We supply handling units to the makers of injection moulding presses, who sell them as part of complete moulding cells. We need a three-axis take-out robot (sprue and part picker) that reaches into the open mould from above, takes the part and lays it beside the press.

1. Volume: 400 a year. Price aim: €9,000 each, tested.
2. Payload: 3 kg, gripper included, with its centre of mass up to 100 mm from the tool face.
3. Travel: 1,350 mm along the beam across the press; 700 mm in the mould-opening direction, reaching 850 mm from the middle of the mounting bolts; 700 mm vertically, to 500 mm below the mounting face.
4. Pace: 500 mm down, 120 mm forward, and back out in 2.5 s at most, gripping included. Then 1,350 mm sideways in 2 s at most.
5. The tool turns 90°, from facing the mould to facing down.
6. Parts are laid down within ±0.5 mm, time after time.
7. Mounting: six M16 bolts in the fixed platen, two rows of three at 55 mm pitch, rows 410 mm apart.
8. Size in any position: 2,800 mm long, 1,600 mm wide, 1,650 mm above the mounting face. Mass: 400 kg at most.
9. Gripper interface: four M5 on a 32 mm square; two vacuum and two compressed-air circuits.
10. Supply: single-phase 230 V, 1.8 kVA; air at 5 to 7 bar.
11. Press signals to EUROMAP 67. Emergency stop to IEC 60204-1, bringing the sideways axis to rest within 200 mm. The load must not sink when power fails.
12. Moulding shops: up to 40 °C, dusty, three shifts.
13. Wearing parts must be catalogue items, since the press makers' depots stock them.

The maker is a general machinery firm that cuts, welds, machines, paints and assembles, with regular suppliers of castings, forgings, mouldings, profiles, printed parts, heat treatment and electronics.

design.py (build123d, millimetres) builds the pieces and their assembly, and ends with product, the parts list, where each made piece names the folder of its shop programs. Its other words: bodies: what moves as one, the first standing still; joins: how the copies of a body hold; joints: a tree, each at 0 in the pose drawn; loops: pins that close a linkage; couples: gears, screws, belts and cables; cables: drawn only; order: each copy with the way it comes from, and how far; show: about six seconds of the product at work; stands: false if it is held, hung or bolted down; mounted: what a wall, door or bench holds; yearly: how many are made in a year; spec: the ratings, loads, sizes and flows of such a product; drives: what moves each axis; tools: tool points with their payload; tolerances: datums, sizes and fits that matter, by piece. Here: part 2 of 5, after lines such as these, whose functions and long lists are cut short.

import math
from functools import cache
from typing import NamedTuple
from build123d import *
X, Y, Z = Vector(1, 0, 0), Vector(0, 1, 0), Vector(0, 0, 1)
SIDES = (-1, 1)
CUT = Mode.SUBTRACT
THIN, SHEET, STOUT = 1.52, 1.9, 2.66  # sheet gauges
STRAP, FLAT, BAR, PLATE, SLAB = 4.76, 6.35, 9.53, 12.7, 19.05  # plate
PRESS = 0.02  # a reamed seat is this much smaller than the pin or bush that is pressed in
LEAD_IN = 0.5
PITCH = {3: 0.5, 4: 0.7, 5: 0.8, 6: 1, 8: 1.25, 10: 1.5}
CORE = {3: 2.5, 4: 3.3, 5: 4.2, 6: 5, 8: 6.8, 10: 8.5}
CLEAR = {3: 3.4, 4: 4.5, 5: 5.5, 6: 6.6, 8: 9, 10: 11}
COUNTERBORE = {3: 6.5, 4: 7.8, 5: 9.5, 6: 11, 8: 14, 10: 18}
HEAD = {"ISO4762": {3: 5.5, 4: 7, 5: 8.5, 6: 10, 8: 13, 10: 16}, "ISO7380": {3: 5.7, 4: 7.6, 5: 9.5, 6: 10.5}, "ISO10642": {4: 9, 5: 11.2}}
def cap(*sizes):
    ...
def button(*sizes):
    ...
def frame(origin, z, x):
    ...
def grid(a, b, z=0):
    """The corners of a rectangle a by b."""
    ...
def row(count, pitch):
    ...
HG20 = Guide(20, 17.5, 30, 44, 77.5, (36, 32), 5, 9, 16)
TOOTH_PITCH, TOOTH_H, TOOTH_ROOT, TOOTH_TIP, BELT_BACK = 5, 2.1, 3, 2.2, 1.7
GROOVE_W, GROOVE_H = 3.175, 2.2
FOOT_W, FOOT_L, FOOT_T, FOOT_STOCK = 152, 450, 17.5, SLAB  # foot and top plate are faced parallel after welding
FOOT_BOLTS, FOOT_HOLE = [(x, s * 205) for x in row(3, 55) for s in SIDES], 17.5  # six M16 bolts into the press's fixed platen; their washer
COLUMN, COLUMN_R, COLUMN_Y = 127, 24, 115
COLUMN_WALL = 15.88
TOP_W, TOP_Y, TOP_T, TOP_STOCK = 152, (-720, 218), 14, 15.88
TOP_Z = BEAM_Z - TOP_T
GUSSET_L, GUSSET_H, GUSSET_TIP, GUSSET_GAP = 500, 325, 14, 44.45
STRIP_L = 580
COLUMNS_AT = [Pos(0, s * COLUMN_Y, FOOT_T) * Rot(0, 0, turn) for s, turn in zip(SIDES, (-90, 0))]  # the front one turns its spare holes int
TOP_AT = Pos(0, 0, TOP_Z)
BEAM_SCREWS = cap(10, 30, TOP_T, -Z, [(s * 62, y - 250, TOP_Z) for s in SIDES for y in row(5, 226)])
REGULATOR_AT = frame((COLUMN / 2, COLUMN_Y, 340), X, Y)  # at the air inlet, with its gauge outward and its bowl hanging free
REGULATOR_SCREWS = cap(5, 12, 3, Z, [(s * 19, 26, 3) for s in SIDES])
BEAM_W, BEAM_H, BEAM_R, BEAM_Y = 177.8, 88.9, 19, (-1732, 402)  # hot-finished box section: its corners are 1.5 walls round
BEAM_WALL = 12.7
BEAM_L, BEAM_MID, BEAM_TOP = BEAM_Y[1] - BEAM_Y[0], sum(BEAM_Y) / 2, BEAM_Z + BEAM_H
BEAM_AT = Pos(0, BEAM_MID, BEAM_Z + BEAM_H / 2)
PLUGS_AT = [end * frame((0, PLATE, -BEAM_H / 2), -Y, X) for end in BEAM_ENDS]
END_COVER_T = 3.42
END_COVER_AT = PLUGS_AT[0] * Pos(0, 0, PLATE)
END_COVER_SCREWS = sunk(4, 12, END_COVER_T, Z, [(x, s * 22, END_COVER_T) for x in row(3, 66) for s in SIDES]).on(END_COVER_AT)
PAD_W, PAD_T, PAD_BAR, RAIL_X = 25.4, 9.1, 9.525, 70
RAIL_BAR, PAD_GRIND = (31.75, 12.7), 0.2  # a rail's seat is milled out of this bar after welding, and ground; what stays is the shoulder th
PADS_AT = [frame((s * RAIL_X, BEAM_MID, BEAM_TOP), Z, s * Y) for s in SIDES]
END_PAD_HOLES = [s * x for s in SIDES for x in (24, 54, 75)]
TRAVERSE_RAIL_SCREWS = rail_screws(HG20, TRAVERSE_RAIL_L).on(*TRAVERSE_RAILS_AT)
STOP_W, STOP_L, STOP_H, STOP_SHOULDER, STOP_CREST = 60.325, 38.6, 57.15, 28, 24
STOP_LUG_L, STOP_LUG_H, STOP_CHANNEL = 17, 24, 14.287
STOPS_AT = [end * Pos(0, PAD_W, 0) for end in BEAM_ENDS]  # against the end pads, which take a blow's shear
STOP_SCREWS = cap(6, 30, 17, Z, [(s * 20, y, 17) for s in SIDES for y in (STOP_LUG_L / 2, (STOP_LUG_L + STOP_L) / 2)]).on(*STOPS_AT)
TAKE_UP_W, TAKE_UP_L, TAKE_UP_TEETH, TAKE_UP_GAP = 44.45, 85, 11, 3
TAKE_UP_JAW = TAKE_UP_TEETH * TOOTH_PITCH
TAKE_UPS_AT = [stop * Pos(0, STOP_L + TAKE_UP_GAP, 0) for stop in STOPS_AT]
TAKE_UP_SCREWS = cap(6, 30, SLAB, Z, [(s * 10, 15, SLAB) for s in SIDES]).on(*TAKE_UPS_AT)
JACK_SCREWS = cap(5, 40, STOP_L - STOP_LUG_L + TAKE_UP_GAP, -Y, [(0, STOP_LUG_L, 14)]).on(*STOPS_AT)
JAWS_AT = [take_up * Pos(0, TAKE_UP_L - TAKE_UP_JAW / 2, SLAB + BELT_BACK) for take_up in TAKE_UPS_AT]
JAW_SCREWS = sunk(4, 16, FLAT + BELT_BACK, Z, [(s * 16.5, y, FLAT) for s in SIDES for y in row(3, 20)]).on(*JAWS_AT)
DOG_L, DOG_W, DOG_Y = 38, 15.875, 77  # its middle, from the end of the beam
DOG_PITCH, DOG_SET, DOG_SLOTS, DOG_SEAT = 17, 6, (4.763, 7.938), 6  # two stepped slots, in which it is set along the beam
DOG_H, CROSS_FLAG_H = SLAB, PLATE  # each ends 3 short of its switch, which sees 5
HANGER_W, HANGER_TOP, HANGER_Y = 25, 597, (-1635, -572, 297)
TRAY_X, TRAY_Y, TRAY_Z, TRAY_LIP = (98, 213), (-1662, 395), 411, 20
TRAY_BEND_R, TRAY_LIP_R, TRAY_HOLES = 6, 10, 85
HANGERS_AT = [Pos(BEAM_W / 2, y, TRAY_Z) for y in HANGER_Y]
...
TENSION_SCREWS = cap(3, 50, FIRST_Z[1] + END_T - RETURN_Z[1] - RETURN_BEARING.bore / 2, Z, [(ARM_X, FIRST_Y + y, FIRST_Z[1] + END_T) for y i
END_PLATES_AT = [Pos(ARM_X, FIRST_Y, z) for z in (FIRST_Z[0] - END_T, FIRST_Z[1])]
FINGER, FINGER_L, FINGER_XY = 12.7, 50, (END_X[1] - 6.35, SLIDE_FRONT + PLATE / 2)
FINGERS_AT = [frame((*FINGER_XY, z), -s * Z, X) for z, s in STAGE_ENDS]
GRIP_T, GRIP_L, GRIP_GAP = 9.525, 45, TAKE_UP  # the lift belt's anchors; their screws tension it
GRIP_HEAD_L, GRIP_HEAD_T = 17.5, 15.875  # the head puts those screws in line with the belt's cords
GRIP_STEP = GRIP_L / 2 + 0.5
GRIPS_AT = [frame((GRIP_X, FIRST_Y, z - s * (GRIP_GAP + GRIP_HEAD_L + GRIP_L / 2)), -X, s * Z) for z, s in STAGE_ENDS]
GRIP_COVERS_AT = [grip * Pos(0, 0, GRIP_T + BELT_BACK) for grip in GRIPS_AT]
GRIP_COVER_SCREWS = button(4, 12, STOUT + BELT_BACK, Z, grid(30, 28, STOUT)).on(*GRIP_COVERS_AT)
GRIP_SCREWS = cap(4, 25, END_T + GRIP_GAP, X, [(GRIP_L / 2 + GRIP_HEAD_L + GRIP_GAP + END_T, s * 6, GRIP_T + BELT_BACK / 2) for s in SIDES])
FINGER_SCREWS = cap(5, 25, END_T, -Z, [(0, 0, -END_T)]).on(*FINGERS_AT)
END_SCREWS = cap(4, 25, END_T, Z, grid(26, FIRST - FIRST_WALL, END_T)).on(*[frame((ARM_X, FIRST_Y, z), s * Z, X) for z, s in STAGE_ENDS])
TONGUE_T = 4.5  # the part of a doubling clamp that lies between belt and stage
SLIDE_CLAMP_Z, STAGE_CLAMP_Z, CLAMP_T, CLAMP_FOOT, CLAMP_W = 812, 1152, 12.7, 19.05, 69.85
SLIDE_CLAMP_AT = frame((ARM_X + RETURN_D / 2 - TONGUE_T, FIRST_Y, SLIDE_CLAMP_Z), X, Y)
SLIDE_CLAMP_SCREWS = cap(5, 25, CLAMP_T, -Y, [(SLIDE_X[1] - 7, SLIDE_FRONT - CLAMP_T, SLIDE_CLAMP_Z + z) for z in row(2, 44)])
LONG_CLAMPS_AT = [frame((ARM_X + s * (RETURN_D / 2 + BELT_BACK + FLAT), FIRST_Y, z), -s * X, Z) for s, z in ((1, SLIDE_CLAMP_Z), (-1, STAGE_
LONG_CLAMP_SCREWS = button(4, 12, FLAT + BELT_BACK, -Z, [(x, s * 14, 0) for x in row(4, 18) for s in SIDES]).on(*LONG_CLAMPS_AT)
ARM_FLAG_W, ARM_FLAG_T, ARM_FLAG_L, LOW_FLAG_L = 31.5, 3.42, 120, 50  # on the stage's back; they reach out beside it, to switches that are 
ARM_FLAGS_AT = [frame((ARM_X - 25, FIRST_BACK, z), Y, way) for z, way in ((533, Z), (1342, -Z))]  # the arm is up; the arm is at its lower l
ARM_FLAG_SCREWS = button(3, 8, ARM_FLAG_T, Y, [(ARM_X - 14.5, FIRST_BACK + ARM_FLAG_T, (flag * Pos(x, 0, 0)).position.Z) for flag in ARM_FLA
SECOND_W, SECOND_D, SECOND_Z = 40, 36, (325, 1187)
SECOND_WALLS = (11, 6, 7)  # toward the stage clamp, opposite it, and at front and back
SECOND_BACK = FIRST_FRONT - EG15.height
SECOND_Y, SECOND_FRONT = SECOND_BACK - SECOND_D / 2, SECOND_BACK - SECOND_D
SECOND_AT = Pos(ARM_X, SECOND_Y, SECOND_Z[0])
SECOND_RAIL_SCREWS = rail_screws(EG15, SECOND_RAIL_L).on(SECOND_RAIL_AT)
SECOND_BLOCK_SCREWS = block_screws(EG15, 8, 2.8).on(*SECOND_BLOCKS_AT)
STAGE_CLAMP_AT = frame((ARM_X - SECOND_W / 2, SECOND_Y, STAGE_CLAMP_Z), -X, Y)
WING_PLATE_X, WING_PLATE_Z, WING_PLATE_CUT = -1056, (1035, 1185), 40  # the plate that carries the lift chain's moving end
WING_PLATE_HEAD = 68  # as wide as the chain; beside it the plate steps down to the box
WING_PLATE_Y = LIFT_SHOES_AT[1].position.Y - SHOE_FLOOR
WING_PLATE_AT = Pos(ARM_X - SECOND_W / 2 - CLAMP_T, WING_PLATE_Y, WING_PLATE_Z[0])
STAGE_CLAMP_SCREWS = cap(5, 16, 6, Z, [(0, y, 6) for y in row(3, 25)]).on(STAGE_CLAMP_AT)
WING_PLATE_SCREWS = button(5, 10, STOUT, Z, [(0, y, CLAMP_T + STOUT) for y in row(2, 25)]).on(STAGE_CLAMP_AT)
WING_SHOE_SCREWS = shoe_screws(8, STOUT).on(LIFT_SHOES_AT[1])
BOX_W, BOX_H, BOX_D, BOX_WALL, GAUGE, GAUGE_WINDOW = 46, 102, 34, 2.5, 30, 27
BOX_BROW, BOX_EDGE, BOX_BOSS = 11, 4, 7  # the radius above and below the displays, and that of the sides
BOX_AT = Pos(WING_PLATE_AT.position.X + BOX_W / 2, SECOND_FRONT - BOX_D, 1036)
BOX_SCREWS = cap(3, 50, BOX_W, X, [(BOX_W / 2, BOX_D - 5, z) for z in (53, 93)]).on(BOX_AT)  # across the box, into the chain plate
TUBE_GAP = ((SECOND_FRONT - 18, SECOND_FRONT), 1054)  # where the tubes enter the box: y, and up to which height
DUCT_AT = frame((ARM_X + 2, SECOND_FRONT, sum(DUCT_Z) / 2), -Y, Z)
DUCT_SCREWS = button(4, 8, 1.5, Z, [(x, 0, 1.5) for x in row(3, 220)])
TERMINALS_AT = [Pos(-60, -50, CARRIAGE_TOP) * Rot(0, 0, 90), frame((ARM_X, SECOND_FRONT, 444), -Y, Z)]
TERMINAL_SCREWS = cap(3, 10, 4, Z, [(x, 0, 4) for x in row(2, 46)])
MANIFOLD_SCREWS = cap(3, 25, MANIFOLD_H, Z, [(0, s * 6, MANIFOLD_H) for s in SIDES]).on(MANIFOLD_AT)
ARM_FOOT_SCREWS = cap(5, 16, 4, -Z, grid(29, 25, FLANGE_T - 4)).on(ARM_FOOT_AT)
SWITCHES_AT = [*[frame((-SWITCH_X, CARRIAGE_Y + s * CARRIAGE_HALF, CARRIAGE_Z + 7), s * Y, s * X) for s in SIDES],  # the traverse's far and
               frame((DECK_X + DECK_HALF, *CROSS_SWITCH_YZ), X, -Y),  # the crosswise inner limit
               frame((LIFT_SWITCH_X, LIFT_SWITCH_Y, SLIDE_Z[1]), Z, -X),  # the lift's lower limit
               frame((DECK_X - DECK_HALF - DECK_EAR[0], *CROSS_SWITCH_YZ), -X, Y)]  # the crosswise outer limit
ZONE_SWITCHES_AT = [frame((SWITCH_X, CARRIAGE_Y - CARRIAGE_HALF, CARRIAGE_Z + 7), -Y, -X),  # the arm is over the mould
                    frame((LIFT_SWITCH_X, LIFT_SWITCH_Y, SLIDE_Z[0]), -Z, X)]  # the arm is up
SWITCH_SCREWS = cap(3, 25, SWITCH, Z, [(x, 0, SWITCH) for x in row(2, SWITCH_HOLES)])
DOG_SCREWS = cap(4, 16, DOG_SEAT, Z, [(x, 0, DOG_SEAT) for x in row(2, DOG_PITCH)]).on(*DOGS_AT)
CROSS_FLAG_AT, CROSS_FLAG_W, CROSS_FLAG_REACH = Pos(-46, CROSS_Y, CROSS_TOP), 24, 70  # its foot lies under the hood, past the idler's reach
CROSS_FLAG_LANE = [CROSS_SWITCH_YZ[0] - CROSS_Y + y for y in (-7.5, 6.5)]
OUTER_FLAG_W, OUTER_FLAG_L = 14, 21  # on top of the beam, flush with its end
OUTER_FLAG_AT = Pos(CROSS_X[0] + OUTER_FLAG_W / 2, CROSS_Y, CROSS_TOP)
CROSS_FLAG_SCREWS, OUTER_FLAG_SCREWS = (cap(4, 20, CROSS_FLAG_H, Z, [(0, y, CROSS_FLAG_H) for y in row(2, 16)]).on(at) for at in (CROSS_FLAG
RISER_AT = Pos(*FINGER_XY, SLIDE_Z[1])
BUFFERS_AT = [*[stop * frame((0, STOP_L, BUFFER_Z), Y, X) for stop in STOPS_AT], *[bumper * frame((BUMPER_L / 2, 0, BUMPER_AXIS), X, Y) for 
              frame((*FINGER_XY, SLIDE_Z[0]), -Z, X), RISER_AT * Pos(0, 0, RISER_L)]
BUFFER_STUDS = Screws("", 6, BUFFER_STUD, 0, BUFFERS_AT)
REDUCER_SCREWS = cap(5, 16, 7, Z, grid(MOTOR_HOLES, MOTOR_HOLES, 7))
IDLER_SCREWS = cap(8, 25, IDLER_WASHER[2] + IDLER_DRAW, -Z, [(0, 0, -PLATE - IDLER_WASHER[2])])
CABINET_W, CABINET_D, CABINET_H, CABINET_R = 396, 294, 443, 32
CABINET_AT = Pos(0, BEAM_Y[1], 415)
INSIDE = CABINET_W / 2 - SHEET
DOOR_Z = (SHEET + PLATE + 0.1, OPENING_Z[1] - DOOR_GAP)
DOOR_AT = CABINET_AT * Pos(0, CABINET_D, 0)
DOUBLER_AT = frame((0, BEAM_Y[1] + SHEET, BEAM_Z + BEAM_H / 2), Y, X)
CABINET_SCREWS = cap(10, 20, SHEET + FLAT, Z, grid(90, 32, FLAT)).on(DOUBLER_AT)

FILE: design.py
BOND_SCREWS = button(6, 16, SHEET + FLAT, Z, [(0, 0, FLAT)]).on(DOUBLER_AT)  # earths the beam and all that is bolted to it
GRILLE, GRILLE_T, GRILLE_WINDOW, FAN, FAN_T, FAN_HOLES = 105, 10, 76, 80, 25, 71.5
GRILLE_YZ, GRILLE_THREAD = (148, 351), 8.7
GRILLES_AT = [CABINET_AT * frame((s * CABINET_W / 2, *GRILLE_YZ), s * X, s * Y) for s in SIDES]
GRILLE_SCREWS = button(4, 10, SHEET, -Z, grid(FAN_HOLES, FAN_HOLES, -SHEET)).on(GRILLES_AT[0])
FAN_SCREWS = cap(4, 35, SHEET + FAN_T, -Z, grid(FAN_HOLES, FAN_HOLES, -SHEET - FAN_T)).on(GRILLES_AT[1])
EARTH_YZ = (170, 22)
EARTH_BARS_AT = [CABINET_AT * frame((x, *EARTH_YZ), X, Y) for x in (-INSIDE, CABINET_W / 2)]
EARTH_SCREWS = button(4, 8, SHEET, -Z, [(x, 0, -SHEET) for x in row(2, 32)])
EARTH_STUD_L = 10
CLINCH_D, CLINCH_SHANK = 5.4, 0.9  # self-clinching nuts M4, where sheet is too thin for a thread
GLAND_D, GLAND_AF, GLAND_NUT_T = 20, 24, 5
GLANDS_AT = [CABINET_AT * frame((x, 0, z), -Y, X) for z in (23, 57) for x in row(5, 37)]
SOCKET_D, SOCKET_AF, SOCKET_NUT_T = 16, 19, 3
SOCKETS_AT = [CABINET_AT * frame((x + 117, 0, 37), -Y, X) for x in row(2, 24)]  # for the air unit, and for a conveyor
ROOF_BOX_W, ROOF_BOX_D, ROOF_BOX_H, ROOF_BOX_CHAMFER = 286, 233, 60, 25
ROOF_BOX_AT = CABINET_AT * Pos(53, 123, CABINET_H)
ROOF_SLOTS, ROOF_SLOT_PITCH, ROOF_SLOT_W, ROOF_SLOT_FROM, ROOF_SLOT_RUN = 13, 17.5, 4.5, (-122, 18), (26, 26)  # one row in each end, leaning to the right from outside
ROOF_TAB, ROOF_TAB_W, ROOF_HOLE = 22, 18, (110, 0)
ROOF_GLAND_AT = ROOF_BOX_AT * Pos(*ROOF_HOLE, SHEET)  # for the resistors' leads
GLAND_NUTS_AT = [*[gland * Pos(0, 0, -SHEET - GLAND_NUT_T) for gland in GLANDS_AT], ROOF_GLAND_AT * Pos(0, 0, -2 * SHEET - GLAND_NUT_T)]
ROOF_SLOPES = [frame((s * (ROOF_BOX_W - ROOF_BOX_CHAMFER) / 2, 0, ROOF_BOX_H - ROOF_BOX_CHAMFER / 2), (s, 0, 1), Y) for s in SIDES]
LID_SCREWS = button(4, 6, THIN, Z, [(x, 0, 0) for x in row(2, ROOF_BOX_D - 27)]).on(*[ROOF_BOX_AT * slope for slope in ROOF_SLOPES])
RESISTORS_AT = [ROOF_BOX_AT * Pos(-15, y, SHEET) for y in row(3, 60)]
RESISTOR_SCREWS = button(4, 8, 2 + SHEET, Z, [(x, 0, 2) for x in row(2, 150)])
ROOF_NUTS_AT, LID_NUTS_AT = ([seat * Pos(0, 0, -fasteners.grip - SHEET) * Rot(180, 0, 0) for seat in fasteners.seats] for fasteners in (RESISTOR_SCREWS.on(*RESISTORS_AT), LID_SCREWS))
EARTH_STUDS_AT = [DOOR_AT * Pos(-130, -13, DOOR_Z[0]), CABINET_AT * frame((-135, 197, CABINET_H), -Z, X),  # door, cabinet, roof box and lid
                  ROOF_BOX_AT * Pos(110, 50, 0), ROOF_BOX_AT * frame((95, -50, ROOF_BOX_H), -Z, X)]
EARTH_NUTS_AT = [stud * Pos(0, 0, t) for stud, t in zip(EARTH_STUDS_AT, (SHEET, SHEET, SHEET, THIN))]

PANEL_W, PANEL_H, PANEL_T, PANEL_OFF, BOARD_OFF = 330, 325, STRAP, 20, 12
PANEL_AT = CABINET_AT * frame((0, PANEL_OFF + PANEL_T, 232), Y, -X)
PANEL_SCREWS = button(5, 10, PANEL_T, Z, grid(312, 304)).on(PANEL_AT)
STANDOFF_D = {5: 7.1, 3: 4.2}


class Unit(NamedTuple):
    """A bought unit on the panel: width, height, depth, and a lug above and below for a screw."""
    w: float
    h: float
    d: float

    @property
    def screws(self):
        return button(4, 6, 2, Z, [(0, s * (self.h / 2 + 6), 2) for s in SIDES])


AMPLIFIER, CONTROLLER, SUPPLY, FILTER = Unit(45, 130, 150), Unit(100, 130, 45), Unit(45, 110, 100), Unit(50, 70, 42)
AMPLIFIERS_AT = [PANEL_AT * Pos(x - 75, 72) for x in row(3, 53)]
CONTROLLER_AT, SUPPLY_AT, FILTER_AT = PANEL_AT * Pos(58, 72), PANEL_AT * Pos(137, 62), PANEL_AT * Pos(-80, -130) * Rot(0, 0, 90)
DIN_L, DIN_W, DIN_H = 210, 35, 7.5  # top-hat rail to EN 60715
DIN_AT = PANEL_AT * Pos(-45, -55)
DIN_SCREWS = button(4, 6, 1, Z, [(x, 0, 1) for x in row(2, 150)])
END_CLAMP, BREAKER, CONTACTOR, STOP_RELAY, BRAKE_RELAY, TERMINAL_ROW = Unit(8, 46, 36), Unit(36, 82, 70), Unit(45, 77, 86), Unit(22.5, 90, 100), Unit(6.2, 88, 76), Unit(50, 48, 42)
DIN_UNITS = (END_CLAMP, BREAKER, CONTACTOR, STOP_RELAY, STOP_RELAY, BRAKE_RELAY, TERMINAL_ROW, END_CLAMP)  # side by side
DIN_UNITS_AT = [DIN_AT * Pos(sum(u.w for u in DIN_UNITS[:k]) + (unit.w - sum(u.w for u in DIN_UNITS)) / 2, 0) for k, unit in enumerate(DIN_UNITS)]
BREAKER_AT, CONTACTOR_AT, STOP_RELAY_AT, GUARD_RELAY_AT, BRAKE_RELAY_AT, TERMINAL_ROW_AT = DIN_UNITS_AT[1:-1]
BOARD_L, BOARD_W, BOARD_T, BOARD_HOLES = 120, 90, 1.6, (110, 80)
BOARD_AT = PANEL_AT * Pos(115, -80, BOARD_OFF - PANEL_T) * Rot(0, 0, -90)
BOARD_SCREWS = button(3, 8, BOARD_T, Z, grid(*BOARD_HOLES, BOARD_T)).on(BOARD_AT)

# ---------------------------------------------------------------- pendant
PENDANT_W, PENDANT_H, SCREEN, SCREEN_BEVEL = 190, 60, (114, 152), (3.5, 5)  # the bevel's width and depth
SCREEN_ROOM = 1.5
PENDANT_AT = Pos(42, -366, 0)
PENDANT_PLAN = [(PENDANT_W / 2, 45, 90), (70, 111, 24), (-PENDANT_W / 2, 116, 40)]  # half of it, with the corners' radii
PENDANT_LEVELS = [(0, 12), (8, 4), (26, 0), (44, 0), (55, 2), (PENDANT_H, 6)]  # height, and how far the side is drawn in
PENDANT_SEAM, PENDANT_BUMPERS = (37, 1.5), (2, (-48, 56), 62)  # height and width; how proud the corners stand, and from which x and y outward
PENDANT_STRAP, PENDANT_HOOK = ((4, -92), (62, 34), 5, (3, 38)), ((-98, 10), (52, 34), 6, (4, 11))  # middle, size, band and heights
SCREEN_XY, STOP_BUTTON_XY, WHEEL_XY, PENDANT_PLUG = (6, 0), (-68, 85), (-68, -85), (-52, 24)
PENDANT_KEY = (12, 10, 1.5)
PENDANT_KEYS = [*[(x + 4, y) for x in row(6, 17) for y in (86, 98)], *[(76, y - 6) for y in row(5, 15)]]


# ================================================================ features that many pieces use
def outline(*corners):
    """A polygon of corners (x, y) or (x, y, radius)."""
    with BuildSketch() as sketch:
        Polygon(*[c[:2] for c in corners], align=None)
        for x, y, radius in (c for c in corners if len(c) == 3):
            fillet(sketch.vertices().sort_by_distance((x, y, 0))[0], radius)
    face = sketch.face()
    return Sketch([face if face.normal_at().Z > 0 else -face])


def folded(points, t, radius=None):
    """The section of a bent sheet: one face runs through the points, the metal lies to its left. A point may carry its own inner radius."""
    spots = [Vector(p[:2]) for p in points]
    ways = [(b - a).normalized() for a, b in zip(spots, spots[1:])]
    near, far = [], []
    for k, spot in enumerate(spots):
        a, b = ways[max(k - 1, 0)], ways[min(k, len(ways) - 1)]
        across = spot + Z.cross(a + b) * t / (1 + a.dot(b))
        turn, r = a.cross(b).Z, points[k][2] if len(points[k]) == 3 else radius or t
        near.append((spot.X, spot.Y, *([r + t * (turn > 0)] if abs(turn) > 0.01 else [])))
        far.append((across.X, across.Y, *([r + t * (turn < 0)] if abs(turn) > 0.01 else [])))
    return outline(*near, *far[::-1])


def both(size):
    return (-size / 2, size / 2)


def block(xs, ys, zs, mode=Mode.ADD):
    with Locations((min(xs), min(ys), min(zs))):
        Box(abs(xs[1] - xs[0]), abs(ys[1] - ys[0]), abs(zs[1] - zs[0]), align=Align.MIN, mode=mode)


def rounds(d, zs, places=((0, 0),), mode=Mode.ADD):
    with Locations(*places), Locations((0, 0, sum(zs) / 2)):
        Cylinder(d / 2, abs(zs[1] - zs[0]), mode=mode)


def seen(fasteners, at):
    return [at.inverse() * seat for seat in fasteners.seats]


def clearance_holes(fasteners, at=Location(), counterbore=0):
    """Holes for a set of screws in the piece that stands at `at`."""
    d, seats = fasteners.d, seen(fasteners, at)
    rounds(CLEAR[d], (-fasteners.grip, 1), seats, CUT)
    if counterbore:
        rounds(COUNTERBORE[d], (0, counterbore), seats, CUT)
    if fasteners.standard == "ISO10642":
        r = HEAD["ISO10642"][d] / 2
        with Locations(*seats):
            Cone(1, r, r - 1, align=(Align.CENTER, Align.CENTER, Align.MAX), mode=CUT)


def tapped_holes(fasteners, at=Location(), through=0):
    """Threads for a set of screws: through a wall of that thickness, or blind, with the tap drill's hole below."""
    d, seats, start = fasteners.d, seen(fasteners, at), -fasteners.grip
    end = start - through if through else -fasteners.length - 2 * PITCH[d]
    rounds(d, (start + 0.3, end), seats, CUT)
    if not through:
        rounds(CORE[d], (end, end - 2 * PITCH[d]), seats, CUT)


def press_seats(d, zs, places=((0, 0),)):
    """Reamed holes for pins or bushes of this size, with a lead-in at the second end."""
    rounds(d - PRESS, zs, places, CUT)
    with Locations(*places), Locations(frame((0, 0, zs[1]), Z * (zs[1] - zs[0]), X)):
        Cone(d / 2 - LEAD_IN, d / 2 + LEAD_IN, 2 * LEAD_IN, align=(Align.CENTER, Align.CENTER, Align.MAX), mode=CUT)


def room_to_draw(fasteners):
    """Tensioning screws as they stand at the end of their travel."""
    return fasteners._replace(length=fasteners.length + TAKE_UP)


def sockets(fasteners, depth):
    """The tapped holes of a bought piece."""
    rounds(fasteners.d, (-fasteners.grip, -fasteners.grip - depth), fasteners.seats, CUT)


def grooves(count, width, places):
    """Grooves for a belt's teeth, down from z = 0 and in a row along x."""
    with Locations(*places), GridLocations(TOOTH_PITCH, 1, count, 1):
        Box(GROOVE_W, width + 2, 2 * GROOVE_H, mode=CUT)


def tube_section(w, h, wall, r):
    with BuildSketch() as sketch:
        RectangleRounded(w, h, r)
        if r > wall:
            RectangleRounded(w - 2 * wall, h - 2 * wall, r - wall, mode=CUT)
        else:
            Rectangle(w - 2 * wall, h - 2 * wall, mode=CUT)
    return sketch.sketch


def slanted_slots(count, pitch, width, start, run):
    with BuildSketch() as sketch:
        with Locations(*[(start[0] + k * pitch + run[0] / 2, start[1] + run[1] / 2) for k in range(count)]):
            SlotCenterToCenter(math.hypot(*run), width, rotation=math.degrees(math.atan2(run[1], run[0])))
    return sketch.sketch


def inset(corners, by):
    """The corners (x, y, radius) of an anticlockwise polygon, moved inward."""
    spots, out = [Vector(c[:2]) for c in corners], []
    for k, c in enumerate(corners):
        a, b = (spots[k] - spots[k - 1]).normalized(), (spots[(k + 1) % len(spots)] - spots[k]).normalized()
        p = spots[k] + Z.cross(a + b) * by / (1 + a.dot(b))
        out.append((p.X, p.Y, *[r - math.copysign(by, a.cross(b).Z) for r in c[2:]]))
    return out


def shell_body(corners, half, edge, wall):
    """The outside of a formed cover, or with `wall` its inside: a side view in x and z, drafted and rounded toward both ends in y."""
    low = min(c[1] for c in corners)
    with BuildPart() as body:
        extrude(Plane.XZ * outline(*inset(corners, wall)), half + 10, both=True)
        for s in SIDES:
            split(bisect_by=Plane((0, s * half, 0), z_dir=(0, s, LEAN)).offset(-wall), keep=Keep.BOTTOM)
        ends = [f for f in body.faces().filter_by(GeomType.PLANE) if abs(f.normal_at().Y) > 0.9]
        fillet([e for f in ends for e in f.edges() if e.center().Z > low + wall + 1], edge - wall)
    return body.part


# ================================================================ pedestal
def make_foot():
    with BuildPart() as foot:
        with BuildSketch():
            RectangleRounded(FOOT_W, FOOT_L, 8)
            with Locations(*FOOT_BOLTS, *[(0, s * COLUMN_Y) for s in SIDES]):  # the last two vent the columns
                Circle(FOOT_HOLE / 2, mode=CUT)
        extrude(amount=FOOT_T)
    return foot.part


def make_column():
    with BuildPart() as column:
        extrude(tube_section(COLUMN, COLUMN, COLUMN_WALL, COLUMN_R), TOP_Z - FOOT_T)
        tapped_holes(REGULATOR_SCREWS.on(REGULATOR_AT), COLUMNS_AT[1])
    return column.part


def make_top_plate():
    with BuildPart() as plate:
        extrude(outline(*[(s * TOP_W / 2, y, 6) for s, y in ((-1, TOP_Y[0]), (1, TOP_Y[0]), (1, TOP_Y[1]), (-1, TOP_Y[1]))]), TOP_T)
        clearance_holes(BEAM_SCREWS, TOP_AT)
    return plate.part


def make_gusset():
    with BuildPart() as gusset:
        extrude(outline((0, 0), (-GUSSET_L, 0), (-GUSSET_L, -GUSSET_TIP), (0, -GUSSET_H)), BAR)
    return gusset.part


def make_gusset_strip():
    with BuildPart() as strip:
        block(both(GUSSET_GAP), (0, STRIP_L), (0, BAR))
    return strip.part


# ================================================================ traverse beam
def make_beam():
    with BuildPart() as beam:
        extrude(Plane.XZ * tube_section(BEAM_W, BEAM_H, BEAM_WALL, BEAM_R), BEAM_L / 2, both=True)
        for fasteners in (BEAM_SCREWS, STOP_SCREWS, TAKE_UP_SCREWS, HANGER_SCREWS, DOG_SCREWS):
            tapped_holes(fasteners, BEAM_AT, through=BEAM_WALL + 1)
    return beam.part


def make_beam_plug():
    """Welded into each end of the beam: one takes the end cover, the other the cabinet."""
    with BuildPart() as plug:
        with BuildSketch():
            RectangleRounded(BEAM_W - 2 * BEAM_WALL - 0.4, BEAM_H - 2 * BEAM_WALL - 0.4, BEAM_R - BEAM_WALL)
        extrude(amount=PLATE)
        tapped_holes(END_COVER_SCREWS, PLUGS_AT[0], through=PLATE)
        for fasteners in (CABINET_SCREWS, BOND_SCREWS):
            tapped_holes(fasteners, PLUGS_AT[1], through=PLATE)
    return plug.part


def make_end_cover():
    with BuildPart() as cover:
        with BuildSketch():
            RectangleRounded(BEAM_W, BEAM_H, BEAM_R)
        extrude(amount=END_COVER_T)
        clearance_holes(END_COVER_SCREWS, END_COVER_AT)
    return cover.part


def make_rail_pad():
    length, inner = both(BEAM_L - 2 * PAD_W), RAIL_BAR[0] - PAD_W / 2
    with BuildPart() as pad:
        block(length, (-PAD_W / 2, inner), (0, PAD_T))
        block(length, (HG20.rail_w / 2, inner), (0, RAIL_BAR[1]))
        tapped_holes(TRAVERSE_RAIL_SCREWS, PADS_AT[0], through=PAD_T)
    return pad.part


def make_end_pad():
    with BuildPart() as pad:
        block(both(2 * RAIL_X + PAD_W), both(PAD_W), (0, PAD_T))
        rounds(6, (0, PAD_T), [(x, 0) for x in END_PAD_HOLES], CUT)
    return pad.part


def stop_arch():
    half = [(STOP_W / 2, 0), (STOP_W / 2, STOP_SHOULDER), (STOP_CREST / 2, STOP_H, 12)]
    return Plane.XZ * outline(*half, *[(-c[0], *c[1:]) for c in half[::-1]])


def make_stop_block():
    """An arch that carries a buffer, and two lugs; between them lies the jack screw that tensions the traverse belt."""
    with BuildPart() as stop:
        extrude(stop_arch(), STOP_L, dir=Y)
        block(both(STOP_W), (0, STOP_LUG_L), (STOP_LUG_H, STOP_H), CUT)
        block(both(STOP_CHANNEL), (0, STOP_LUG_L), (0, STOP_H), CUT)
        clearance_holes(STOP_SCREWS, STOPS_AT[0], counterbore=STOP_H)
        clearance_holes(JACK_SCREWS, STOPS_AT[0])
        tapped_holes(BUFFER_STUDS, STOPS_AT[0])
    return stop.part


def make_take_up():
    """The toothed jaw of the traverse belt; it slides on two slots."""
    with BuildPart() as jaw:
        block(both(TAKE_UP_W), (0, TAKE_UP_L), (0, SLAB))
        grooves(TAKE_UP_TEETH, TAKE_UP_W, [Pos(0, TAKE_UP_L - TAKE_UP_JAW / 2, SLAB) * Rot(0, 0, 90)])
        with BuildSketch():
            with Locations(*[(p.position.X, p.position.Y) for p in seen(TAKE_UP_SCREWS, TAKE_UPS_AT[0])[:2]]):
                SlotCenterToCenter(2 * TAKE_UP_GAP, CLEAR[6], rotation=90)
        extrude(amount=SLAB, mode=CUT)
        tapped_holes(JAW_SCREWS, TAKE_UPS_AT[0], through=SLAB)
        tapped_holes(room_to_draw(JACK_SCREWS), TAKE_UPS_AT[0])
    return jaw.part


def make_jaw_plate():
    """Clamps the belt; two slots leave the take-up's screws free."""
    with BuildPart() as plate:
        with BuildSketch():
            with Locations((0, (TAKE_UP_JAW - TAKE_UP_L) / 2)):
                RectangleRounded(TAKE_UP_W, TAKE_UP_L, 2)
            with Locations(*[(p.position.X, p.position.Y) for p in seen(TAKE_UP_SCREWS, JAWS_AT[0])[:2]]):
                SlotCenterToCenter(2 * TAKE_UP_GAP, COUNTERBORE[6], rotation=90, mode=CUT)
        extrude(amount=FLAT)
        clearance_holes(JAW_SCREWS, JAWS_AT[0])
    return plate.part


def make_dog():
    """Steel that a proximity switch of the carriage sees."""
    with BuildPart() as dog:
        block(both(DOG_L), both(DOG_W), (0, DOG_H))
        for width, floor in zip(DOG_SLOTS, (0, DOG_SEAT)):
            with BuildSketch(Plane.XY.offset(floor)):
                with GridLocations(DOG_PITCH, 1, 2, 1):
                    SlotCenterToCenter(DOG_SET, width)
            extrude(amount=DOG_H, mode=CUT)
    return dog.part


def make_cross_flag():
    half, (near, far) = CROSS_FLAG_W / 2, CROSS_FLAG_LANE
    with BuildPart() as flag:
        extrude(outline((-CROSS_FLAG_REACH, near), (half, near, 3), (half, 17, 3), (-half, 17, 3), (-half, far, 3), (-CROSS_FLAG_REACH, far)), CROSS_FLAG_H)
        clearance_holes(CROSS_FLAG_SCREWS, CROSS_FLAG_AT)
    return flag.part


def make_outer_flag():
    half, (near, far) = OUTER_FLAG_W / 2, CROSS_FLAG_LANE
    with BuildPart() as flag:
        extrude(outline((-half, near, 3), (OUTER_FLAG_L - half, near), (OUTER_FLAG_L - half, far), (half, far, 3), (half, 15, 3), (-half, 15, 3)), CROSS_FLAG_H)
        clearance_holes(OUTER_FLAG_SCREWS, OUTER_FLAG_AT)
    return flag.part

def make_hanger():
    with BuildPart() as hanger:
        extrude(Plane.XZ * folded([(0, HANGER_TOP - TRAY_Z), (0, -FLAT), (TRAY_X[1] - BEAM_W / 2 - TRAY_BEND_R, -FLAT)], FLAT), HANGER_W / 2, both=True)
        clearance_holes(HANGER_SCREWS, HANGERS_AT[0])
        tapped_holes(TRAY_SCREWS, HANGERS_AT[0], through=FLAT)
    return hanger.part


def make_tray():
    width = TRAY_X[1] - TRAY_X[0]
    with BuildPart() as tray:
        extrude(Plane.XZ.offset(-TRAY_Y[1]) * folded([(0, TRAY_LIP), (0, 0), (width, 0), (width, TRAY_LIP)], SHEET, TRAY_BEND_R), TRAY_Y[1] - TRAY_Y[0])
        fillet(tray.edges().filter_by(Axis.X).group_by(Axis.Z)[-1], TRAY_LIP_R)
        for fasteners in (TRAY_SCREWS, TRAY_SHOE_SCREWS):
            clearance_holes(fasteners, TRAY_AT)
        with Locations(*[TRAY_AT.inverse() * Pos(tie.position + X * s * (TIE_W + TIE_BAND[0]) / 2) for tie in TIES_AT for s in SIDES]):
            Box(*TIE_SLOT, 2 * TIE_H, mode=CUT)
    return tray.part


# ================================================================ drives
def wheel_on_two_bearings(d, bearing, zs, seats):
    """A plain wheel with a bearing seat at each end, each down to a shoulder."""
    with BuildPart() as wheel:
        rounds(d, zs)
        rounds(bearing.shoulder, zs, mode=CUT)
        for end, shoulder in zip(zs, seats):
            rounds(bearing.seat, (end, shoulder), mode=CUT)
        ends = wheel.edges().filter_by(GeomType.CIRCLE).group_by(Axis.Z)
        chamfer(ends[0] + ends[-1], LEAD_IN)
    return wheel.part


def make_idler():
    with BuildPart() as idler:
        add(wheel_on_two_bearings(IDLER_FLANGE_D, IDLER_BEARING, (SHIM_T, SHIM_T + IDLER_W), (SHIM_T + IDLER_BEARING.w, SHIM_T + IDLER_SEAT - IDLER_BEARING.w)))
        with BuildSketch(Plane.XY.offset(SHIM_T + IDLER_FLANGE_T)):
            Circle(IDLER_FLANGE_D)
            Circle(IDLER_D / 2, mode=CUT)
        extrude(amount=IDLER_W - 2 * IDLER_FLANGE_T, mode=CUT)
    return idler.part


def make_return_wheel():
    return wheel_on_two_bearings(RETURN_D, RETURN_BEARING, both(RETURN_W), both(RETURN_W - 2 * RETURN_BEARING.w))


def make_idler_shaft():
    """It stands in the motor plate and ends just short of that plate's far face."""
    with BuildPart() as shaft:
        rounds(IDLER_SHAFT_D, (IDLER_DRAW - PLATE, SHIM_T + IDLER_SEAT))
        rounds(IDLER_BEARING.spacer, (SHIM_T + IDLER_SEAT, SHIM_T + IDLER_W))
        chamfer(shaft.edges().sort_by(Axis.Z)[0], LEAD_IN)
        tapped_holes(IDLER_SCREWS)
    return shaft.part


def make_tension_pin():
    with BuildPart() as pin:
        rounds(TENSION_PIN_D, both(FIRST))
        chamfer(pin.edges().filter_by(GeomType.CIRCLE), 0.5)
        tapped_holes(TENSION_SCREWS, RETURNS_AT[1], through=RETURN_BEARING.bore)
    return pin.part


def drive_seats(pulley, idlers):
    """What each motor plate has: the reducer's pilot and screws, and the reamed seats of the idlers' shafts."""
    rounds(MOTOR_PILOT, (-PLATE, 0), [pulley], CUT)
    clearance_holes(REDUCER_SCREWS.on(Pos(*pulley, -PLATE)), counterbore=PLATE - REDUCER_SCREWS.grip)
    rounds(IDLER_BEARING.bore, (-PLATE, 0), idlers, CUT)


def make_traverse_motor_plate():
    top, wing = TRAVERSE_PULLEY[1] + MOTOR / 2 + 6, WING_Y + WING_H
    half = [(KEEL, 5, 5), (KEEL, WING_Y), (WING, WING_Y), (WING, wing, 2), (KEEL + 5, wing, 4), (MOTOR / 2 + 6, top, 10)]
    with BuildPart() as plate:
        extrude(outline(*half, *[(-c[0], *c[1:]) for c in half[::-1]]), -PLATE)
        drive_seats(TRAVERSE_PULLEY, TRAVERSE_IDLERS)
        clearance_holes(WING_SCREWS, TRAVERSE_DRIVE)
    return plate.part


def make_deck():
    """The crosswise motor's plate; its tail carries the valves."""
    front, waist, tail = (CROSS_BELT_Y - y for y in (SLIDE_BACK, BONNET_Y[0] - 2, BONNET_Y[1] - BONNET_SEAT))
    half = [(DECK_HALF, front), (DECK_HALF, waist, 4), (BONNET_HALF - BONNET_SEAT, waist), (BONNET_HALF - BONNET_SEAT, tail, 8)]
    with BuildPart() as deck:
        extrude(outline(*half, *[(-c[0], *c[1:]) for c in half[::-1]]), -PLATE)
        block((-DECK_HALF - DECK_EAR[0], -DECK_HALF), (front - DECK_EAR[1], front), (-PLATE, 0))
        drive_seats(CROSS_PULLEY, CROSS_IDLERS)
        for fasteners in (VALVE_SCREWS.on(VALVES_AT), EJECTOR_SCREWS.on(*EJECTORS_AT), STEP_SCREWS):
            tapped_holes(fasteners, CROSS_DRIVE, through=PLATE)
        for fasteners in (DECK_SCREWS, BONNET_SCREWS, SWITCH_SCREWS.on(SWITCHES_AT[2], SWITCHES_AT[4])):
            tapped_holes(fasteners, CROSS_DRIVE)
    return deck.part


def cowl_outline(by, open_side):
    """The figure nine round the lift drive, set in by `by`."""
    with BuildSketch() as nine:
        with Locations(COWL_EYE):
            Circle(COWL_R - by)
        add(outline((COWL_FOOT + by, open_side), (COWL_SHOULDER - by, open_side), (COWL_SHOULDER - by, COWL_NECK - by), (COWL_FOOT + by, COWL_NECK - by, 26 - by)))
        split(bisect_by=Plane((0, open_side, 0), z_dir=Y))
        corners = nine.vertices()
        fillet(corners.sort_by_distance((COWL_EYE[0] - COWL_R, COWL_NECK, 0))[0], 20 + by)
        fillet(nine.vertices().sort_by_distance((COWL_SHOULDER, 14, 0))[0], 6 + by)
    return nine.sketch


def make_lift_motor_plate():
    with BuildPart() as plate:
        extrude(cowl_outline(COWL_SEAT, -20), -PLATE)
        split(bisect_by=Plane((0, COWL_OPEN + 2, 0), z_dir=Y))
        drive_seats(LIFT_PULLEY, LIFT_IDLERS)
        clearance_holes(SPACER_SCREWS, LIFT_DRIVE, counterbore=PLATE)
        rounds(SPACER_PIN + DOWEL_PLAY, (0, 2 * SPACER_PIN_L), [LIFT_DRIVE.inverse() * pin for pin in SPACER_PINS_AT], CUT)
        tapped_holes(POST_SCREWS, LIFT_DRIVE, through=PLATE)
        tapped_holes(COWL_SCREWS, LIFT_DRIVE)
    return plate.part


# ================================================================ traverse carriage and crosswise beam
def make_carriage_plate():
    drive = (CARRIAGE_AT.inverse() * TRAVERSE_DRIVE).position
    with BuildPart() as plate:
        with BuildSketch():
            with Locations((sum(CARRIAGE_X) / 2, 0)):
                RectangleRounded(CARRIAGE_X[1] - CARRIAGE_X[0], 2 * CARRIAGE_HALF, HOOD_R - SHELL_T + 1)
            with Locations((drive.X - 3.5, drive.Y)):
                RectangleRounded(*LOOP_SLOT, 5, mode=CUT)
            with Locations((TRAVERSE_CHAIN_X, CABLE_SLOT_Y - CARRIAGE_Y)):
                RectangleRounded(*CABLE_SLOT, 8, mode=CUT)
        extrude(amount=SLAB)
        press_seats(DOWEL_D, (0, SLAB), [(dowel.position.X, dowel.position.Y - CARRIAGE_Y) for dowel in DOWELS_AT])
        for fasteners in (TRAVERSE_BLOCK_SCREWS, CARRIAGE_SHOE_SCREWS):
            clearance_holes(fasteners, CARRIAGE_AT, counterbore=SLAB)
        for fasteners in (WING_SCREWS, ROOT_SCREWS):
            tapped_holes(fasteners, CARRIAGE_AT, through=SLAB)
        for fasteners in (HOOD_SCREWS, RAM_STUDS, TERMINAL_SCREWS.on(TERMINALS_AT[0]), SWITCH_SCREWS.on(*SWITCHES_AT[:2], ZONE_SWITCHES_AT[0])):
            tapped_holes(fasteners, CARRIAGE_AT)
    return plate.part


def hood_body(wall):
    (left, left_r), hollow, brow, crown, (right, right_r) = HOOD_CROWN
    corners = [(HOOD_X[0] + LEAN * -10, -10), (HOOD_X[1] - LEAN * -10, -10), (HOOD_X[1] - LEAN * (right - HOOD_Z), right - HOOD_Z, right_r),
               *[(x, z - HOOD_Z, r) for x, z, r in (crown, brow, hollow)], (HOOD_X[0] + LEAN * (left - HOOD_Z), left - HOOD_Z, left_r)]
    return shell_body(corners, HOOD_HALF, HOOD_R, wall)


def notch(left, right, high):
    """An opening that is routed into a rim."""
    low = -2 * HOOD_NOTCH_R - 2
    return outline(*[(x, z, HOOD_NOTCH_R) for x, z in ((left, low), (right, low), (right, high), (left, high))])


def make_hood():
    with BuildPart() as hood:
        add(hood_body(0))
        add(hood_body(SHELL_T), mode=CUT)
        split(bisect_by=Plane.XY)
        for s, notches in HOOD_NOTCHES.items():
            for x, w, high in notches:
                extrude(Plane.XZ.offset(-s * HOOD_HALF) * notch(x - w / 2, x + w / 2, high), NOTCH_DEPTH, both=True, mode=CUT)
        extrude(HOOD_END * notch(*BEAM_GAP), BEAM_GAP_DEPTH, both=True, mode=CUT)
        extrude(Plane.XZ * slanted_slots(LOUVRES, LOUVRE_PITCH, LOUVRE_W, LOUVRE_FROM, LOUVRE_RUN), HOOD_HALF, both=True, mode=CUT)
        clearance_holes(HOOD_SCREWS, HOOD_AT)
    return hood.part


def make_cross_beam():
    with BuildPart() as beam:
        extrude(Plane.YZ * tube_section(CROSS_W, CROSS_H, CROSS_WALL, CROSS_R), CROSS_L / 2, both=True)
        with BuildSketch(Plane.XZ.offset(-CROSS_W / 2)):
            with Locations((WINDOW_X - CROSS_AT.position.X, WINDOW_Z - CROSS_Z)):
                SlotOverall(*WINDOW)
        extrude(amount=CROSS_WALL, mode=CUT)
        for edge, s in zip(LAND_EDGES, SIDES):
            block(both(CROSS_L), (-CROSS_W / 2, CROSS_SKIM - CROSS_W / 2), (edge, s * CROSS_H), CUT)
        rounds(DOWEL_D + DOWEL_PLAY, (0, 2 * DOWEL_L), [CROSS_AT.inverse() * dowel for dowel in DOWELS_AT], CUT)
        clearance_holes(ROOT_SCREWS, CROSS_AT, counterbore=CROSS_H)
        for fasteners in (CROSS_RAIL_SCREWS, BUMPER_SCREWS, ANCHOR_SCREWS, END_ANCHOR_SCREWS, CROSS_TRAY_SCREWS, CROSS_FLAG_SCREWS, OUTER_FLAG_SCREWS, CLIP_HOLES):
            tapped_holes(fasteners, CROSS_AT, through=CROSS_WALL)
    return beam.part


def make_cross_cap():
    """Welded into the beam's free end."""
    with BuildPart() as end:
        with BuildSketch():
            RectangleRounded(CROSS_W - 2 * CROSS_WALL - 0.4, CROSS_H - 2 * CROSS_WALL - 0.4, CROSS_R - CROSS_WALL)
        extrude(amount=BAR)
    return end.part


def make_bumper():
    with BuildPart() as bumper:
        block(both(BUMPER_L), both(BUMPER_W), (0, BUMPER_H))
        clearance_holes(BUMPER_SCREWS, BUMPERS_AT[0], counterbore=BUMPER_H)
        tapped_holes(BUFFER_STUDS, BUMPERS_AT[0])
    return bumper.part


def make_anchor():
    """The toothed jaw for the crosswise belt's outer end; its heel hooks over the beam's end."""
    (foot, step, top), half = END_ANCHOR_Z, END_ANCHOR_W / 2
    outer = -half - HEEL_T
    with BuildPart() as anchor:
        block((outer, half), (foot, top), (0, END_ANCHOR_BACK))
        block((outer, half), (step, top), (0, END_ANCHOR_T))
        block((outer, -half), (foot, HEEL_TOP), (0, HEEL_BAR))
        with BuildSketch(Plane.XY.offset(END_ANCHOR_T)):
            with GridLocations(TOOTH_PITCH, 1, END_ANCHOR_TEETH, 1):
                SlotCenterToCenter(END_ANCHOR_GROOVE, GROOVE_W, rotation=90)
        extrude(amount=-GROOVE_H, mode=CUT)
        for fasteners in (END_ANCHOR_SCREWS, ANCHOR_COVER_SCREWS):
            clearance_holes(fasteners, END_ANCHOR_AT)
    return anchor.part


def make_anchor_cover():
    """Its screws draw it against the belt's back."""
    length, high, nose = ANCHOR_COVER
    with BuildPart() as cover:
        with BuildSketch() as blank:
            Rectangle(length, high)
            chamfer(blank.vertices().group_by(Axis.X)[-1], nose)
        extrude(amount=STOUT)
        tapped_holes(ANCHOR_COVER_SCREWS, ANCHOR_COVER_AT, through=STOUT)
    return cover.part


def make_cross_take_up():
    """The crosswise belt's inner anchor; it slides on two slots."""
    with BuildPart() as anchor:
        block(both(SHORT_CLAMP[0]), both(ANCHOR_W), (0, ANCHOR_H))
        block(both(SHORT_CLAMP[0]), (-ANCHOR_W, ANCHOR_STEP), (ANCHOR_SCREWS.grip, ANCHOR_H), CUT)
        with BuildSketch():
            with Locations(*[(p.position.X, p.position.Y) for p in seen(ANCHOR_SCREWS, CROSS_TAKE_UP_AT)]):
                SlotCenterToCenter(2 * TAKE_UP, CLEAR[6])
        extrude(amount=ANCHOR_H, mode=CUT)
        tapped_holes(SHORT_CLAMP_SCREWS, CROSS_TAKE_UP_AT)
        tapped_holes(room_to_draw(CROSS_JACK_SCREWS), CROSS_TAKE_UP_AT)
    return anchor.part


def make_jack_lug():
    with BuildPart() as lug:
        block((-LUG_SIZE[0], 0), both(LUG_SIZE[1]), (0, LUG_SIZE[2]))
        clearance_holes(CROSS_JACK_SCREWS, JACK_LUG_AT)
    return lug.part


def toothed_plate(size, t):
    with BuildPart() as plate:
        block(both(size[0]), both(size[1]), (0, t))
        grooves(size[0] // TOOTH_PITCH, size[1], [(0, 0, t)])
    return plate.part


def make_short_clamp():
    with BuildPart() as clamp:
        add(toothed_plate(SHORT_CLAMP, FLAT))
        clearance_holes(SHORT_CLAMP_SCREWS, SHORT_CLAMP_AT)
    return clamp.part


def make_long_clamp():
    with BuildPart() as clamp:
        add(toothed_plate(LONG_CLAMP, FLAT))
        clearance_holes(LONG_CLAMP_SCREWS, LONG_CLAMPS_AT[0])
    return clamp.part


def make_cross_tray():
    width = CROSS_TRAY_Y[1] - CROSS_TRAY_Y[0]
    with BuildPart() as tray:
        extrude(Plane.YZ * folded([(0, 0), (width, 0), (width, CROSS_TRAY_LIP)], SHEET), (CROSS_TRAY_X[1] - CROSS_TRAY_X[0]) / 2, both=True)
        fillet(tray.edges().filter_by(Axis.Y).group_by(Axis.Z)[-1], 12)
        for fasteners in (CROSS_TRAY_SCREWS, CROSS_SHOE_SCREWS):
            clearance_holes(fasteners, CROSS_TRAY_AT)
    return tray.part


# ================================================================ crosswise slide
def make_slide_plate():
    with BuildPart() as plate:
        with BuildSketch():
            with Locations((sum(SLIDE_X) / 2 - ARM_X, sum(SLIDE_Z) / 2 - CROSS_Z)):
                RectangleRounded(SLIDE_X[1] - SLIDE_X[0], SLIDE_Z[1] - SLIDE_Z[0], 3)
        extrude(amount=PLATE)
        for fasteners in (CROSS_BLOCK_SCREWS, FIRST_BLOCK_SCREWS, DECK_SCREWS):
            clearance_holes(fasteners, SLIDE_AT, counterbore=PLATE)
        for fasteners in (STRIKER_SCREWS, SPACER_SCREWS, SLIDE_CLAMP_SCREWS):
            tapped_holes(fasteners, SLIDE_AT, through=PLATE)
        for fasteners in (BUFFER_STUDS._replace(seats=[BUFFERS_AT[4], RISER_AT]), SWITCH_SCREWS.on(SWITCHES_AT[3], ZONE_SWITCHES_AT[1])):
            tapped_holes(fasteners, SLIDE_AT)
        rounds(SPACER_PIN + DOWEL_PLAY, both(2 * SPACER_PIN_L), [SLIDE_AT.inverse() * pin for pin in SPACER_PINS_AT], CUT)
    return plate.part


def make_striker():
    with BuildPart() as striker:
        block(both(STRIKER_L), both(STRIKER_W), (0, STRIKER_H))  # meets the crosswise buffers
        clearance_holes(STRIKER_SCREWS, STRIKER_AT, counterbore=STRIKER_H)
    return striker.part


def make_spacer():
    with BuildPart() as spacer:
        block(both(SPACER_L), both(SPACER_W), (0, SPACER_T))
        clearance_holes(SPACER_SCREWS, SPACERS_AT[0])
        press_seats(SPACER_PIN, (0, SPACER_T))
    return spacer.part


def bonnet_body(wall):
    (back, back_r), (brow, top, brow_r) = BONNET_CROWN
    front = BONNET_Y[0] - 30
    corners = [(front, -10), (BONNET_Y[1] - LEAN * -10, -10), (BONNET_Y[1] - LEAN * (back - BONNET_Z), back - BONNET_Z, back_r), (brow, top - BONNET_Z, brow_r), (front + 8, top - BONNET_Z, 14)]
    return shell_body(corners, BONNET_HALF, BONNET_R, wall)


def make_bonnet():
    """Covers the valves; open toward the motor and below."""
    with BuildPart() as bonnet:
        add(bonnet_body(0))
        add(bonnet_body(SHELL_T), mode=CUT)
        split(bisect_by=Plane.XY)
        split(bisect_by=Plane.YZ.offset(BONNET_Y[0]))
        with BuildSketch(Plane.XZ.offset(-BONNET_HALF)):
            with Locations((BONNET_WINDOW_YZ[0], BONNET_WINDOW_YZ[1] - BONNET_Z)):
                RectangleRounded(*BONNET_WINDOW, 5)
        extrude(amount=20, mode=CUT)
        clearance_holes(BONNET_SCREWS, BONNET_AT)
    return bonnet.part


def cowl_body(wall):
    with BuildPart() as body:
        extrude(Plane.XY.offset(COWL_RIM - 5) * cowl_outline(wall, -25), COWL_DEPTH + 5 - wall)
        draft([f for f in body.faces() if abs(f.normal_at().Z) < 0.1], Plane.XY.offset(COWL_RIM), DRAFT)
        fillet([e for e in body.edges().group_by(Axis.Z)[-1] if e.center().Y > -15], COWL_EDGE - wall)
    return body.part


def make_cowl():
    """Covers the lift drive; open toward the arm and behind."""
    with BuildPart() as cowl:
        add(cowl_body(0))
        add(cowl_body(SHELL_T), mode=CUT)
        split(bisect_by=Plane.XY.offset(COWL_RIM))
        split(bisect_by=Plane((0, COWL_OPEN, 0), z_dir=Y))
        clearance_holes(COWL_SCREWS, LIFT_DRIVE)
    return cowl.part


def make_chain_step():
    low = STEP_Z - DECK_Z
    with BuildPart() as step:
        extrude(Plane.XZ * folded([(STEP_X[2] - STEP_X[1], 0), (0, 0), (0, low), (STEP_X[0] - STEP_X[1], low)], STOUT), STEP_W / 2, both=True)
        for fasteners in (STEP_SCREWS, STEP_SHOE_SCREWS):
            clearance_holes(fasteners, STEP_AT)
    return step.part


def make_chain_post():
    reach, shelf, top = POST_Y[1] - POST_Y[0], POST_Z[1] - POST_Z[0], POST_Z[2] - POST_Z[0]
    with BuildPart() as post:
        extrude(Plane.YZ * folded([(reach, top), (reach, shelf), (0, shelf), (0, 0)], POST_T), POST_W / 2, both=True)
        with BuildSketch(Plane.XY.offset(shelf)):
            with Locations((0, LIFT_CHAIN_AT.position.Y + LIFT_CHAIN.radius - POST_Y[0])):
                RectangleRounded(*POST_WINDOW, 4)
        extrude(amount=2 * POST_T, both=True, mode=CUT)
        for fasteners in (POST_SCREWS, POST_SHOE_SCREWS):
            clearance_holes(fasteners, POST_AT)
    return post.part


def make_slide_clamp():
    """Holds one run of the doubling belt to the slide."""
    heel = SLIDE_FRONT - FIRST_Y
    with BuildPart() as clamp:
        block((-LONG_CLAMP[1] / 2, heel), both(CLAMP_W), (0, TONGUE_T))
        block((heel - CLAMP_T, heel), both(CLAMP_W), (0, CLAMP_FOOT))
        tapped_holes(LONG_CLAMP_SCREWS, SLIDE_CLAMP_AT, through=TONGUE_T)
        clearance_holes(SLIDE_CLAMP_SCREWS, SLIDE_CLAMP_AT)
    return clamp.part


# ================================================================ telescopic arm
def stage_section(w, d, room):
    """An extruded stage, with two flutes in each side."""
    with BuildSketch() as section:
        RectangleRounded(w, d, 1)
        add(room, mode=CUT)
        with Locations(*[(s * w / 2, y) for s in SIDES for y in row(2, 14)]):
            Rectangle(1.6, 3, mode=CUT)
    return section.sketch


def first_section():
    with BuildSketch() as room:
        RectangleRounded(FIRST - 2 * FIRST_SIDE, FIRST - 2 * FIRST_WALL, 1)
    return stage_section(FIRST, FIRST, room.sketch)

def second_section():
    thick, thin, face = SECOND_WALLS
    with BuildSketch() as room:
        with Locations(((thick - thin) / 2, 0)):
            Rectangle(SECOND_W - thick - thin, SECOND_D - 2 * face)
        chamfer(room.vertices(), 5)
    return stage_section(SECOND_W, SECOND_D, room.sketch)


def tension_slot():
    with BuildSketch(Plane.XZ) as slot:
        with Locations((0, RETURN_Z[1] - FIRST_Z[0])):
            SlotCenterToCenter(2 * TAKE_UP, RETURN_BEARING.bore, rotation=90)
    return slot.sketch


def make_first_stage():
    half = FIRST / 2 - FIRST_WALL
    with BuildPart() as stage:
        extrude(first_section(), FIRST_L)
        for end, way in ((0, 1), (FIRST_L, -1)):  # room for the return wheels
            extrude(Plane.YZ * outline((-half, end), (half, end), (half, end + way * NOTCH_L, NOTCH_R), (-half, end + way * NOTCH_L, NOTCH_R)), FIRST, both=True, mode=CUT)
        rounds(RETURN_BEARING.bore - PRESS, both(FIRST), [FIRST_AT.inverse() * RETURNS_AT[0]], CUT)
        extrude(tension_slot(), FIRST, both=True, mode=CUT)
        clearance_holes(TENSION_SCREWS, FIRST_AT)
        clearance_holes(SECOND_BLOCK_SCREWS, FIRST_AT, counterbore=FIRST)
        for fasteners in (FIRST_RAIL_SCREWS, ARM_FLAG_SCREWS):
            tapped_holes(fasteners, FIRST_AT, through=FIRST_WALL)
        tapped_holes(END_SCREWS, FIRST_AT)
    return stage.part


def make_end_plate():
    (x0, x1), half, ear = [x - ARM_X for x in END_X], FIRST / 2, END_EAR - FIRST_Y
    with BuildPart() as plate:
        extrude(outline((x0, -half, 2), (x1, -half, 2), (x1, ear, 2), (x1 - FINGER, ear, 2), (x1 - EAR_ROOT, half + 4, 3), (x0, half + 4, 2)), END_T)
        for fasteners in (END_SCREWS, GRIP_SCREWS, FINGER_SCREWS, TENSION_SCREWS):
            clearance_holes(fasteners, END_PLATES_AT[1])
    return plate.part


def make_finger():
    """Meets a buffer on the slide if the arm overruns."""
    with BuildPart() as finger:
        block(both(FINGER), both(FINGER), (0, FINGER_L))
        tapped_holes(FINGER_SCREWS, FINGERS_AT[0])
    return finger.part


def make_belt_grip():
    with BuildPart() as grip:
        add(toothed_plate((GRIP_L, LONG_CLAMP[1]), GRIP_T))
        block((GRIP_L / 2, GRIP_STEP), both(LONG_CLAMP[1]), (0, GRIP_T))
        block((GRIP_STEP, GRIP_L / 2 + GRIP_HEAD_L), both(LONG_CLAMP[1]), (0, GRIP_HEAD_T))
        tapped_holes(GRIP_COVER_SCREWS, GRIPS_AT[0], through=GRIP_T)
        tapped_holes(room_to_draw(GRIP_SCREWS), GRIPS_AT[0])
    return grip.part


def make_grip_cover():
    with BuildPart() as cover:
        with BuildSketch():
            RectangleRounded(GRIP_L, LONG_CLAMP[1], 2)
        extrude(amount=STOUT)
        clearance_holes(GRIP_COVER_SCREWS, GRIP_COVERS_AT[0])
    return cover.part


def make_arm_flag(length=ARM_FLAG_L, at=ARM_FLAGS_AT[0]):
    with BuildPart() as flag:
        with BuildSketch():
            RectangleRounded(length, ARM_FLAG_W, 2, align=(Align.MIN, Align.CENTER))
        extrude(amount=ARM_FLAG_T)
        clearance_holes(ARM_FLAG_SCREWS, at)
    return flag.part


def make_low_flag():
    return make_arm_flag(LOW_FLAG_L, ARM_FLAGS_AT[1])


def make_second_stage():
    with BuildPart() as stage:
        extrude(second_section(), SECOND_Z[1] - SECOND_Z[0])
        for fasteners in (SECOND_RAIL_SCREWS, STAGE_CLAMP_SCREWS, DUCT_SCREWS.on(DUCT_AT), TERMINAL_SCREWS.on(TERMINALS_AT[1]), MANIFOLD_SCREWS):
            tapped_holes(fasteners, SECOND_AT, through=max(SECOND_WALLS) + 1)
        tapped_holes(ARM_FOOT_SCREWS, SECOND_AT)
    return stage.part


TONGUE_TOP = (RETURN_D - SECOND_W) / 2


def make_stage_clamp():
    """Holds the other run of the doubling belt to the second stage."""
    with BuildPart() as clamp:
        block(both(SECOND_D), both(CLAMP_W), (0, CLAMP_T))
        block((0, FIRST_Y - SECOND_Y + LONG_CLAMP[1] / 2), both(CLAMP_W), (TONGUE_TOP - TONGUE_T, TONGUE_TOP))
        clearance_holes(STAGE_CLAMP_SCREWS, STAGE_CLAMP_AT, counterbore=CLAMP_T)
        tapped_holes(WING_PLATE_SCREWS, STAGE_CLAMP_AT, through=CLAMP_T)
        tapped_holes(LONG_CLAMP_SCREWS, STAGE_CLAMP_AT, through=TONGUE_T)
    return clamp.part


def make_chain_plate():
    reach, high = WING_PLATE_X - WING_PLATE_AT.position.X, WING_PLATE_Z[1] - WING_PLATE_Z[0]
    with BuildPart() as plate:
        extrude(folded([(reach, -STOUT), (0, -STOUT), (0, SECOND_BACK - 4 - WING_PLATE_Y)], STOUT), high)
        chamfer(plate.edges().filter_by(Axis.Y).group_by(Axis.X)[0].sort_by(Axis.Z)[0], WING_PLATE_CUT)
        block(both(10), [y - WING_PLATE_Y for y in TUBE_GAP[0]], (0, TUBE_GAP[1] - WING_PLATE_Z[0]), CUT)
        block((reach + WING_PLATE_HEAD, 0), (-STOUT, SECOND_FRONT + 4 - WING_PLATE_Y), (BOX_AT.position.Z + BOX_H - WING_PLATE_Z[0], high), CUT)
        for fasteners in (WING_PLATE_SCREWS, WING_SHOE_SCREWS):
            clearance_holes(fasteners, WING_PLATE_AT)
        tapped_holes(BOX_SCREWS, WING_PLATE_AT, through=STOUT)
    return plate.part


def box_body(wall):
    """The outside of the vacuum switches' box, or with `wall` its inside."""
    with BuildPart() as body:
        extrude(Plane.YZ * outline((wall, wall, BOX_BROW - wall), (BOX_D, wall), (BOX_D, BOX_H - wall), (wall, BOX_H - wall, BOX_BROW - wall)), BOX_W / 2 - wall, both=True)
        sides = body.faces().filter_by(Axis.X)
        fillet([e for side in sides for e in side.edges() if e.center().Y < BOX_D - 1], BOX_EDGE - wall)
    return body.part
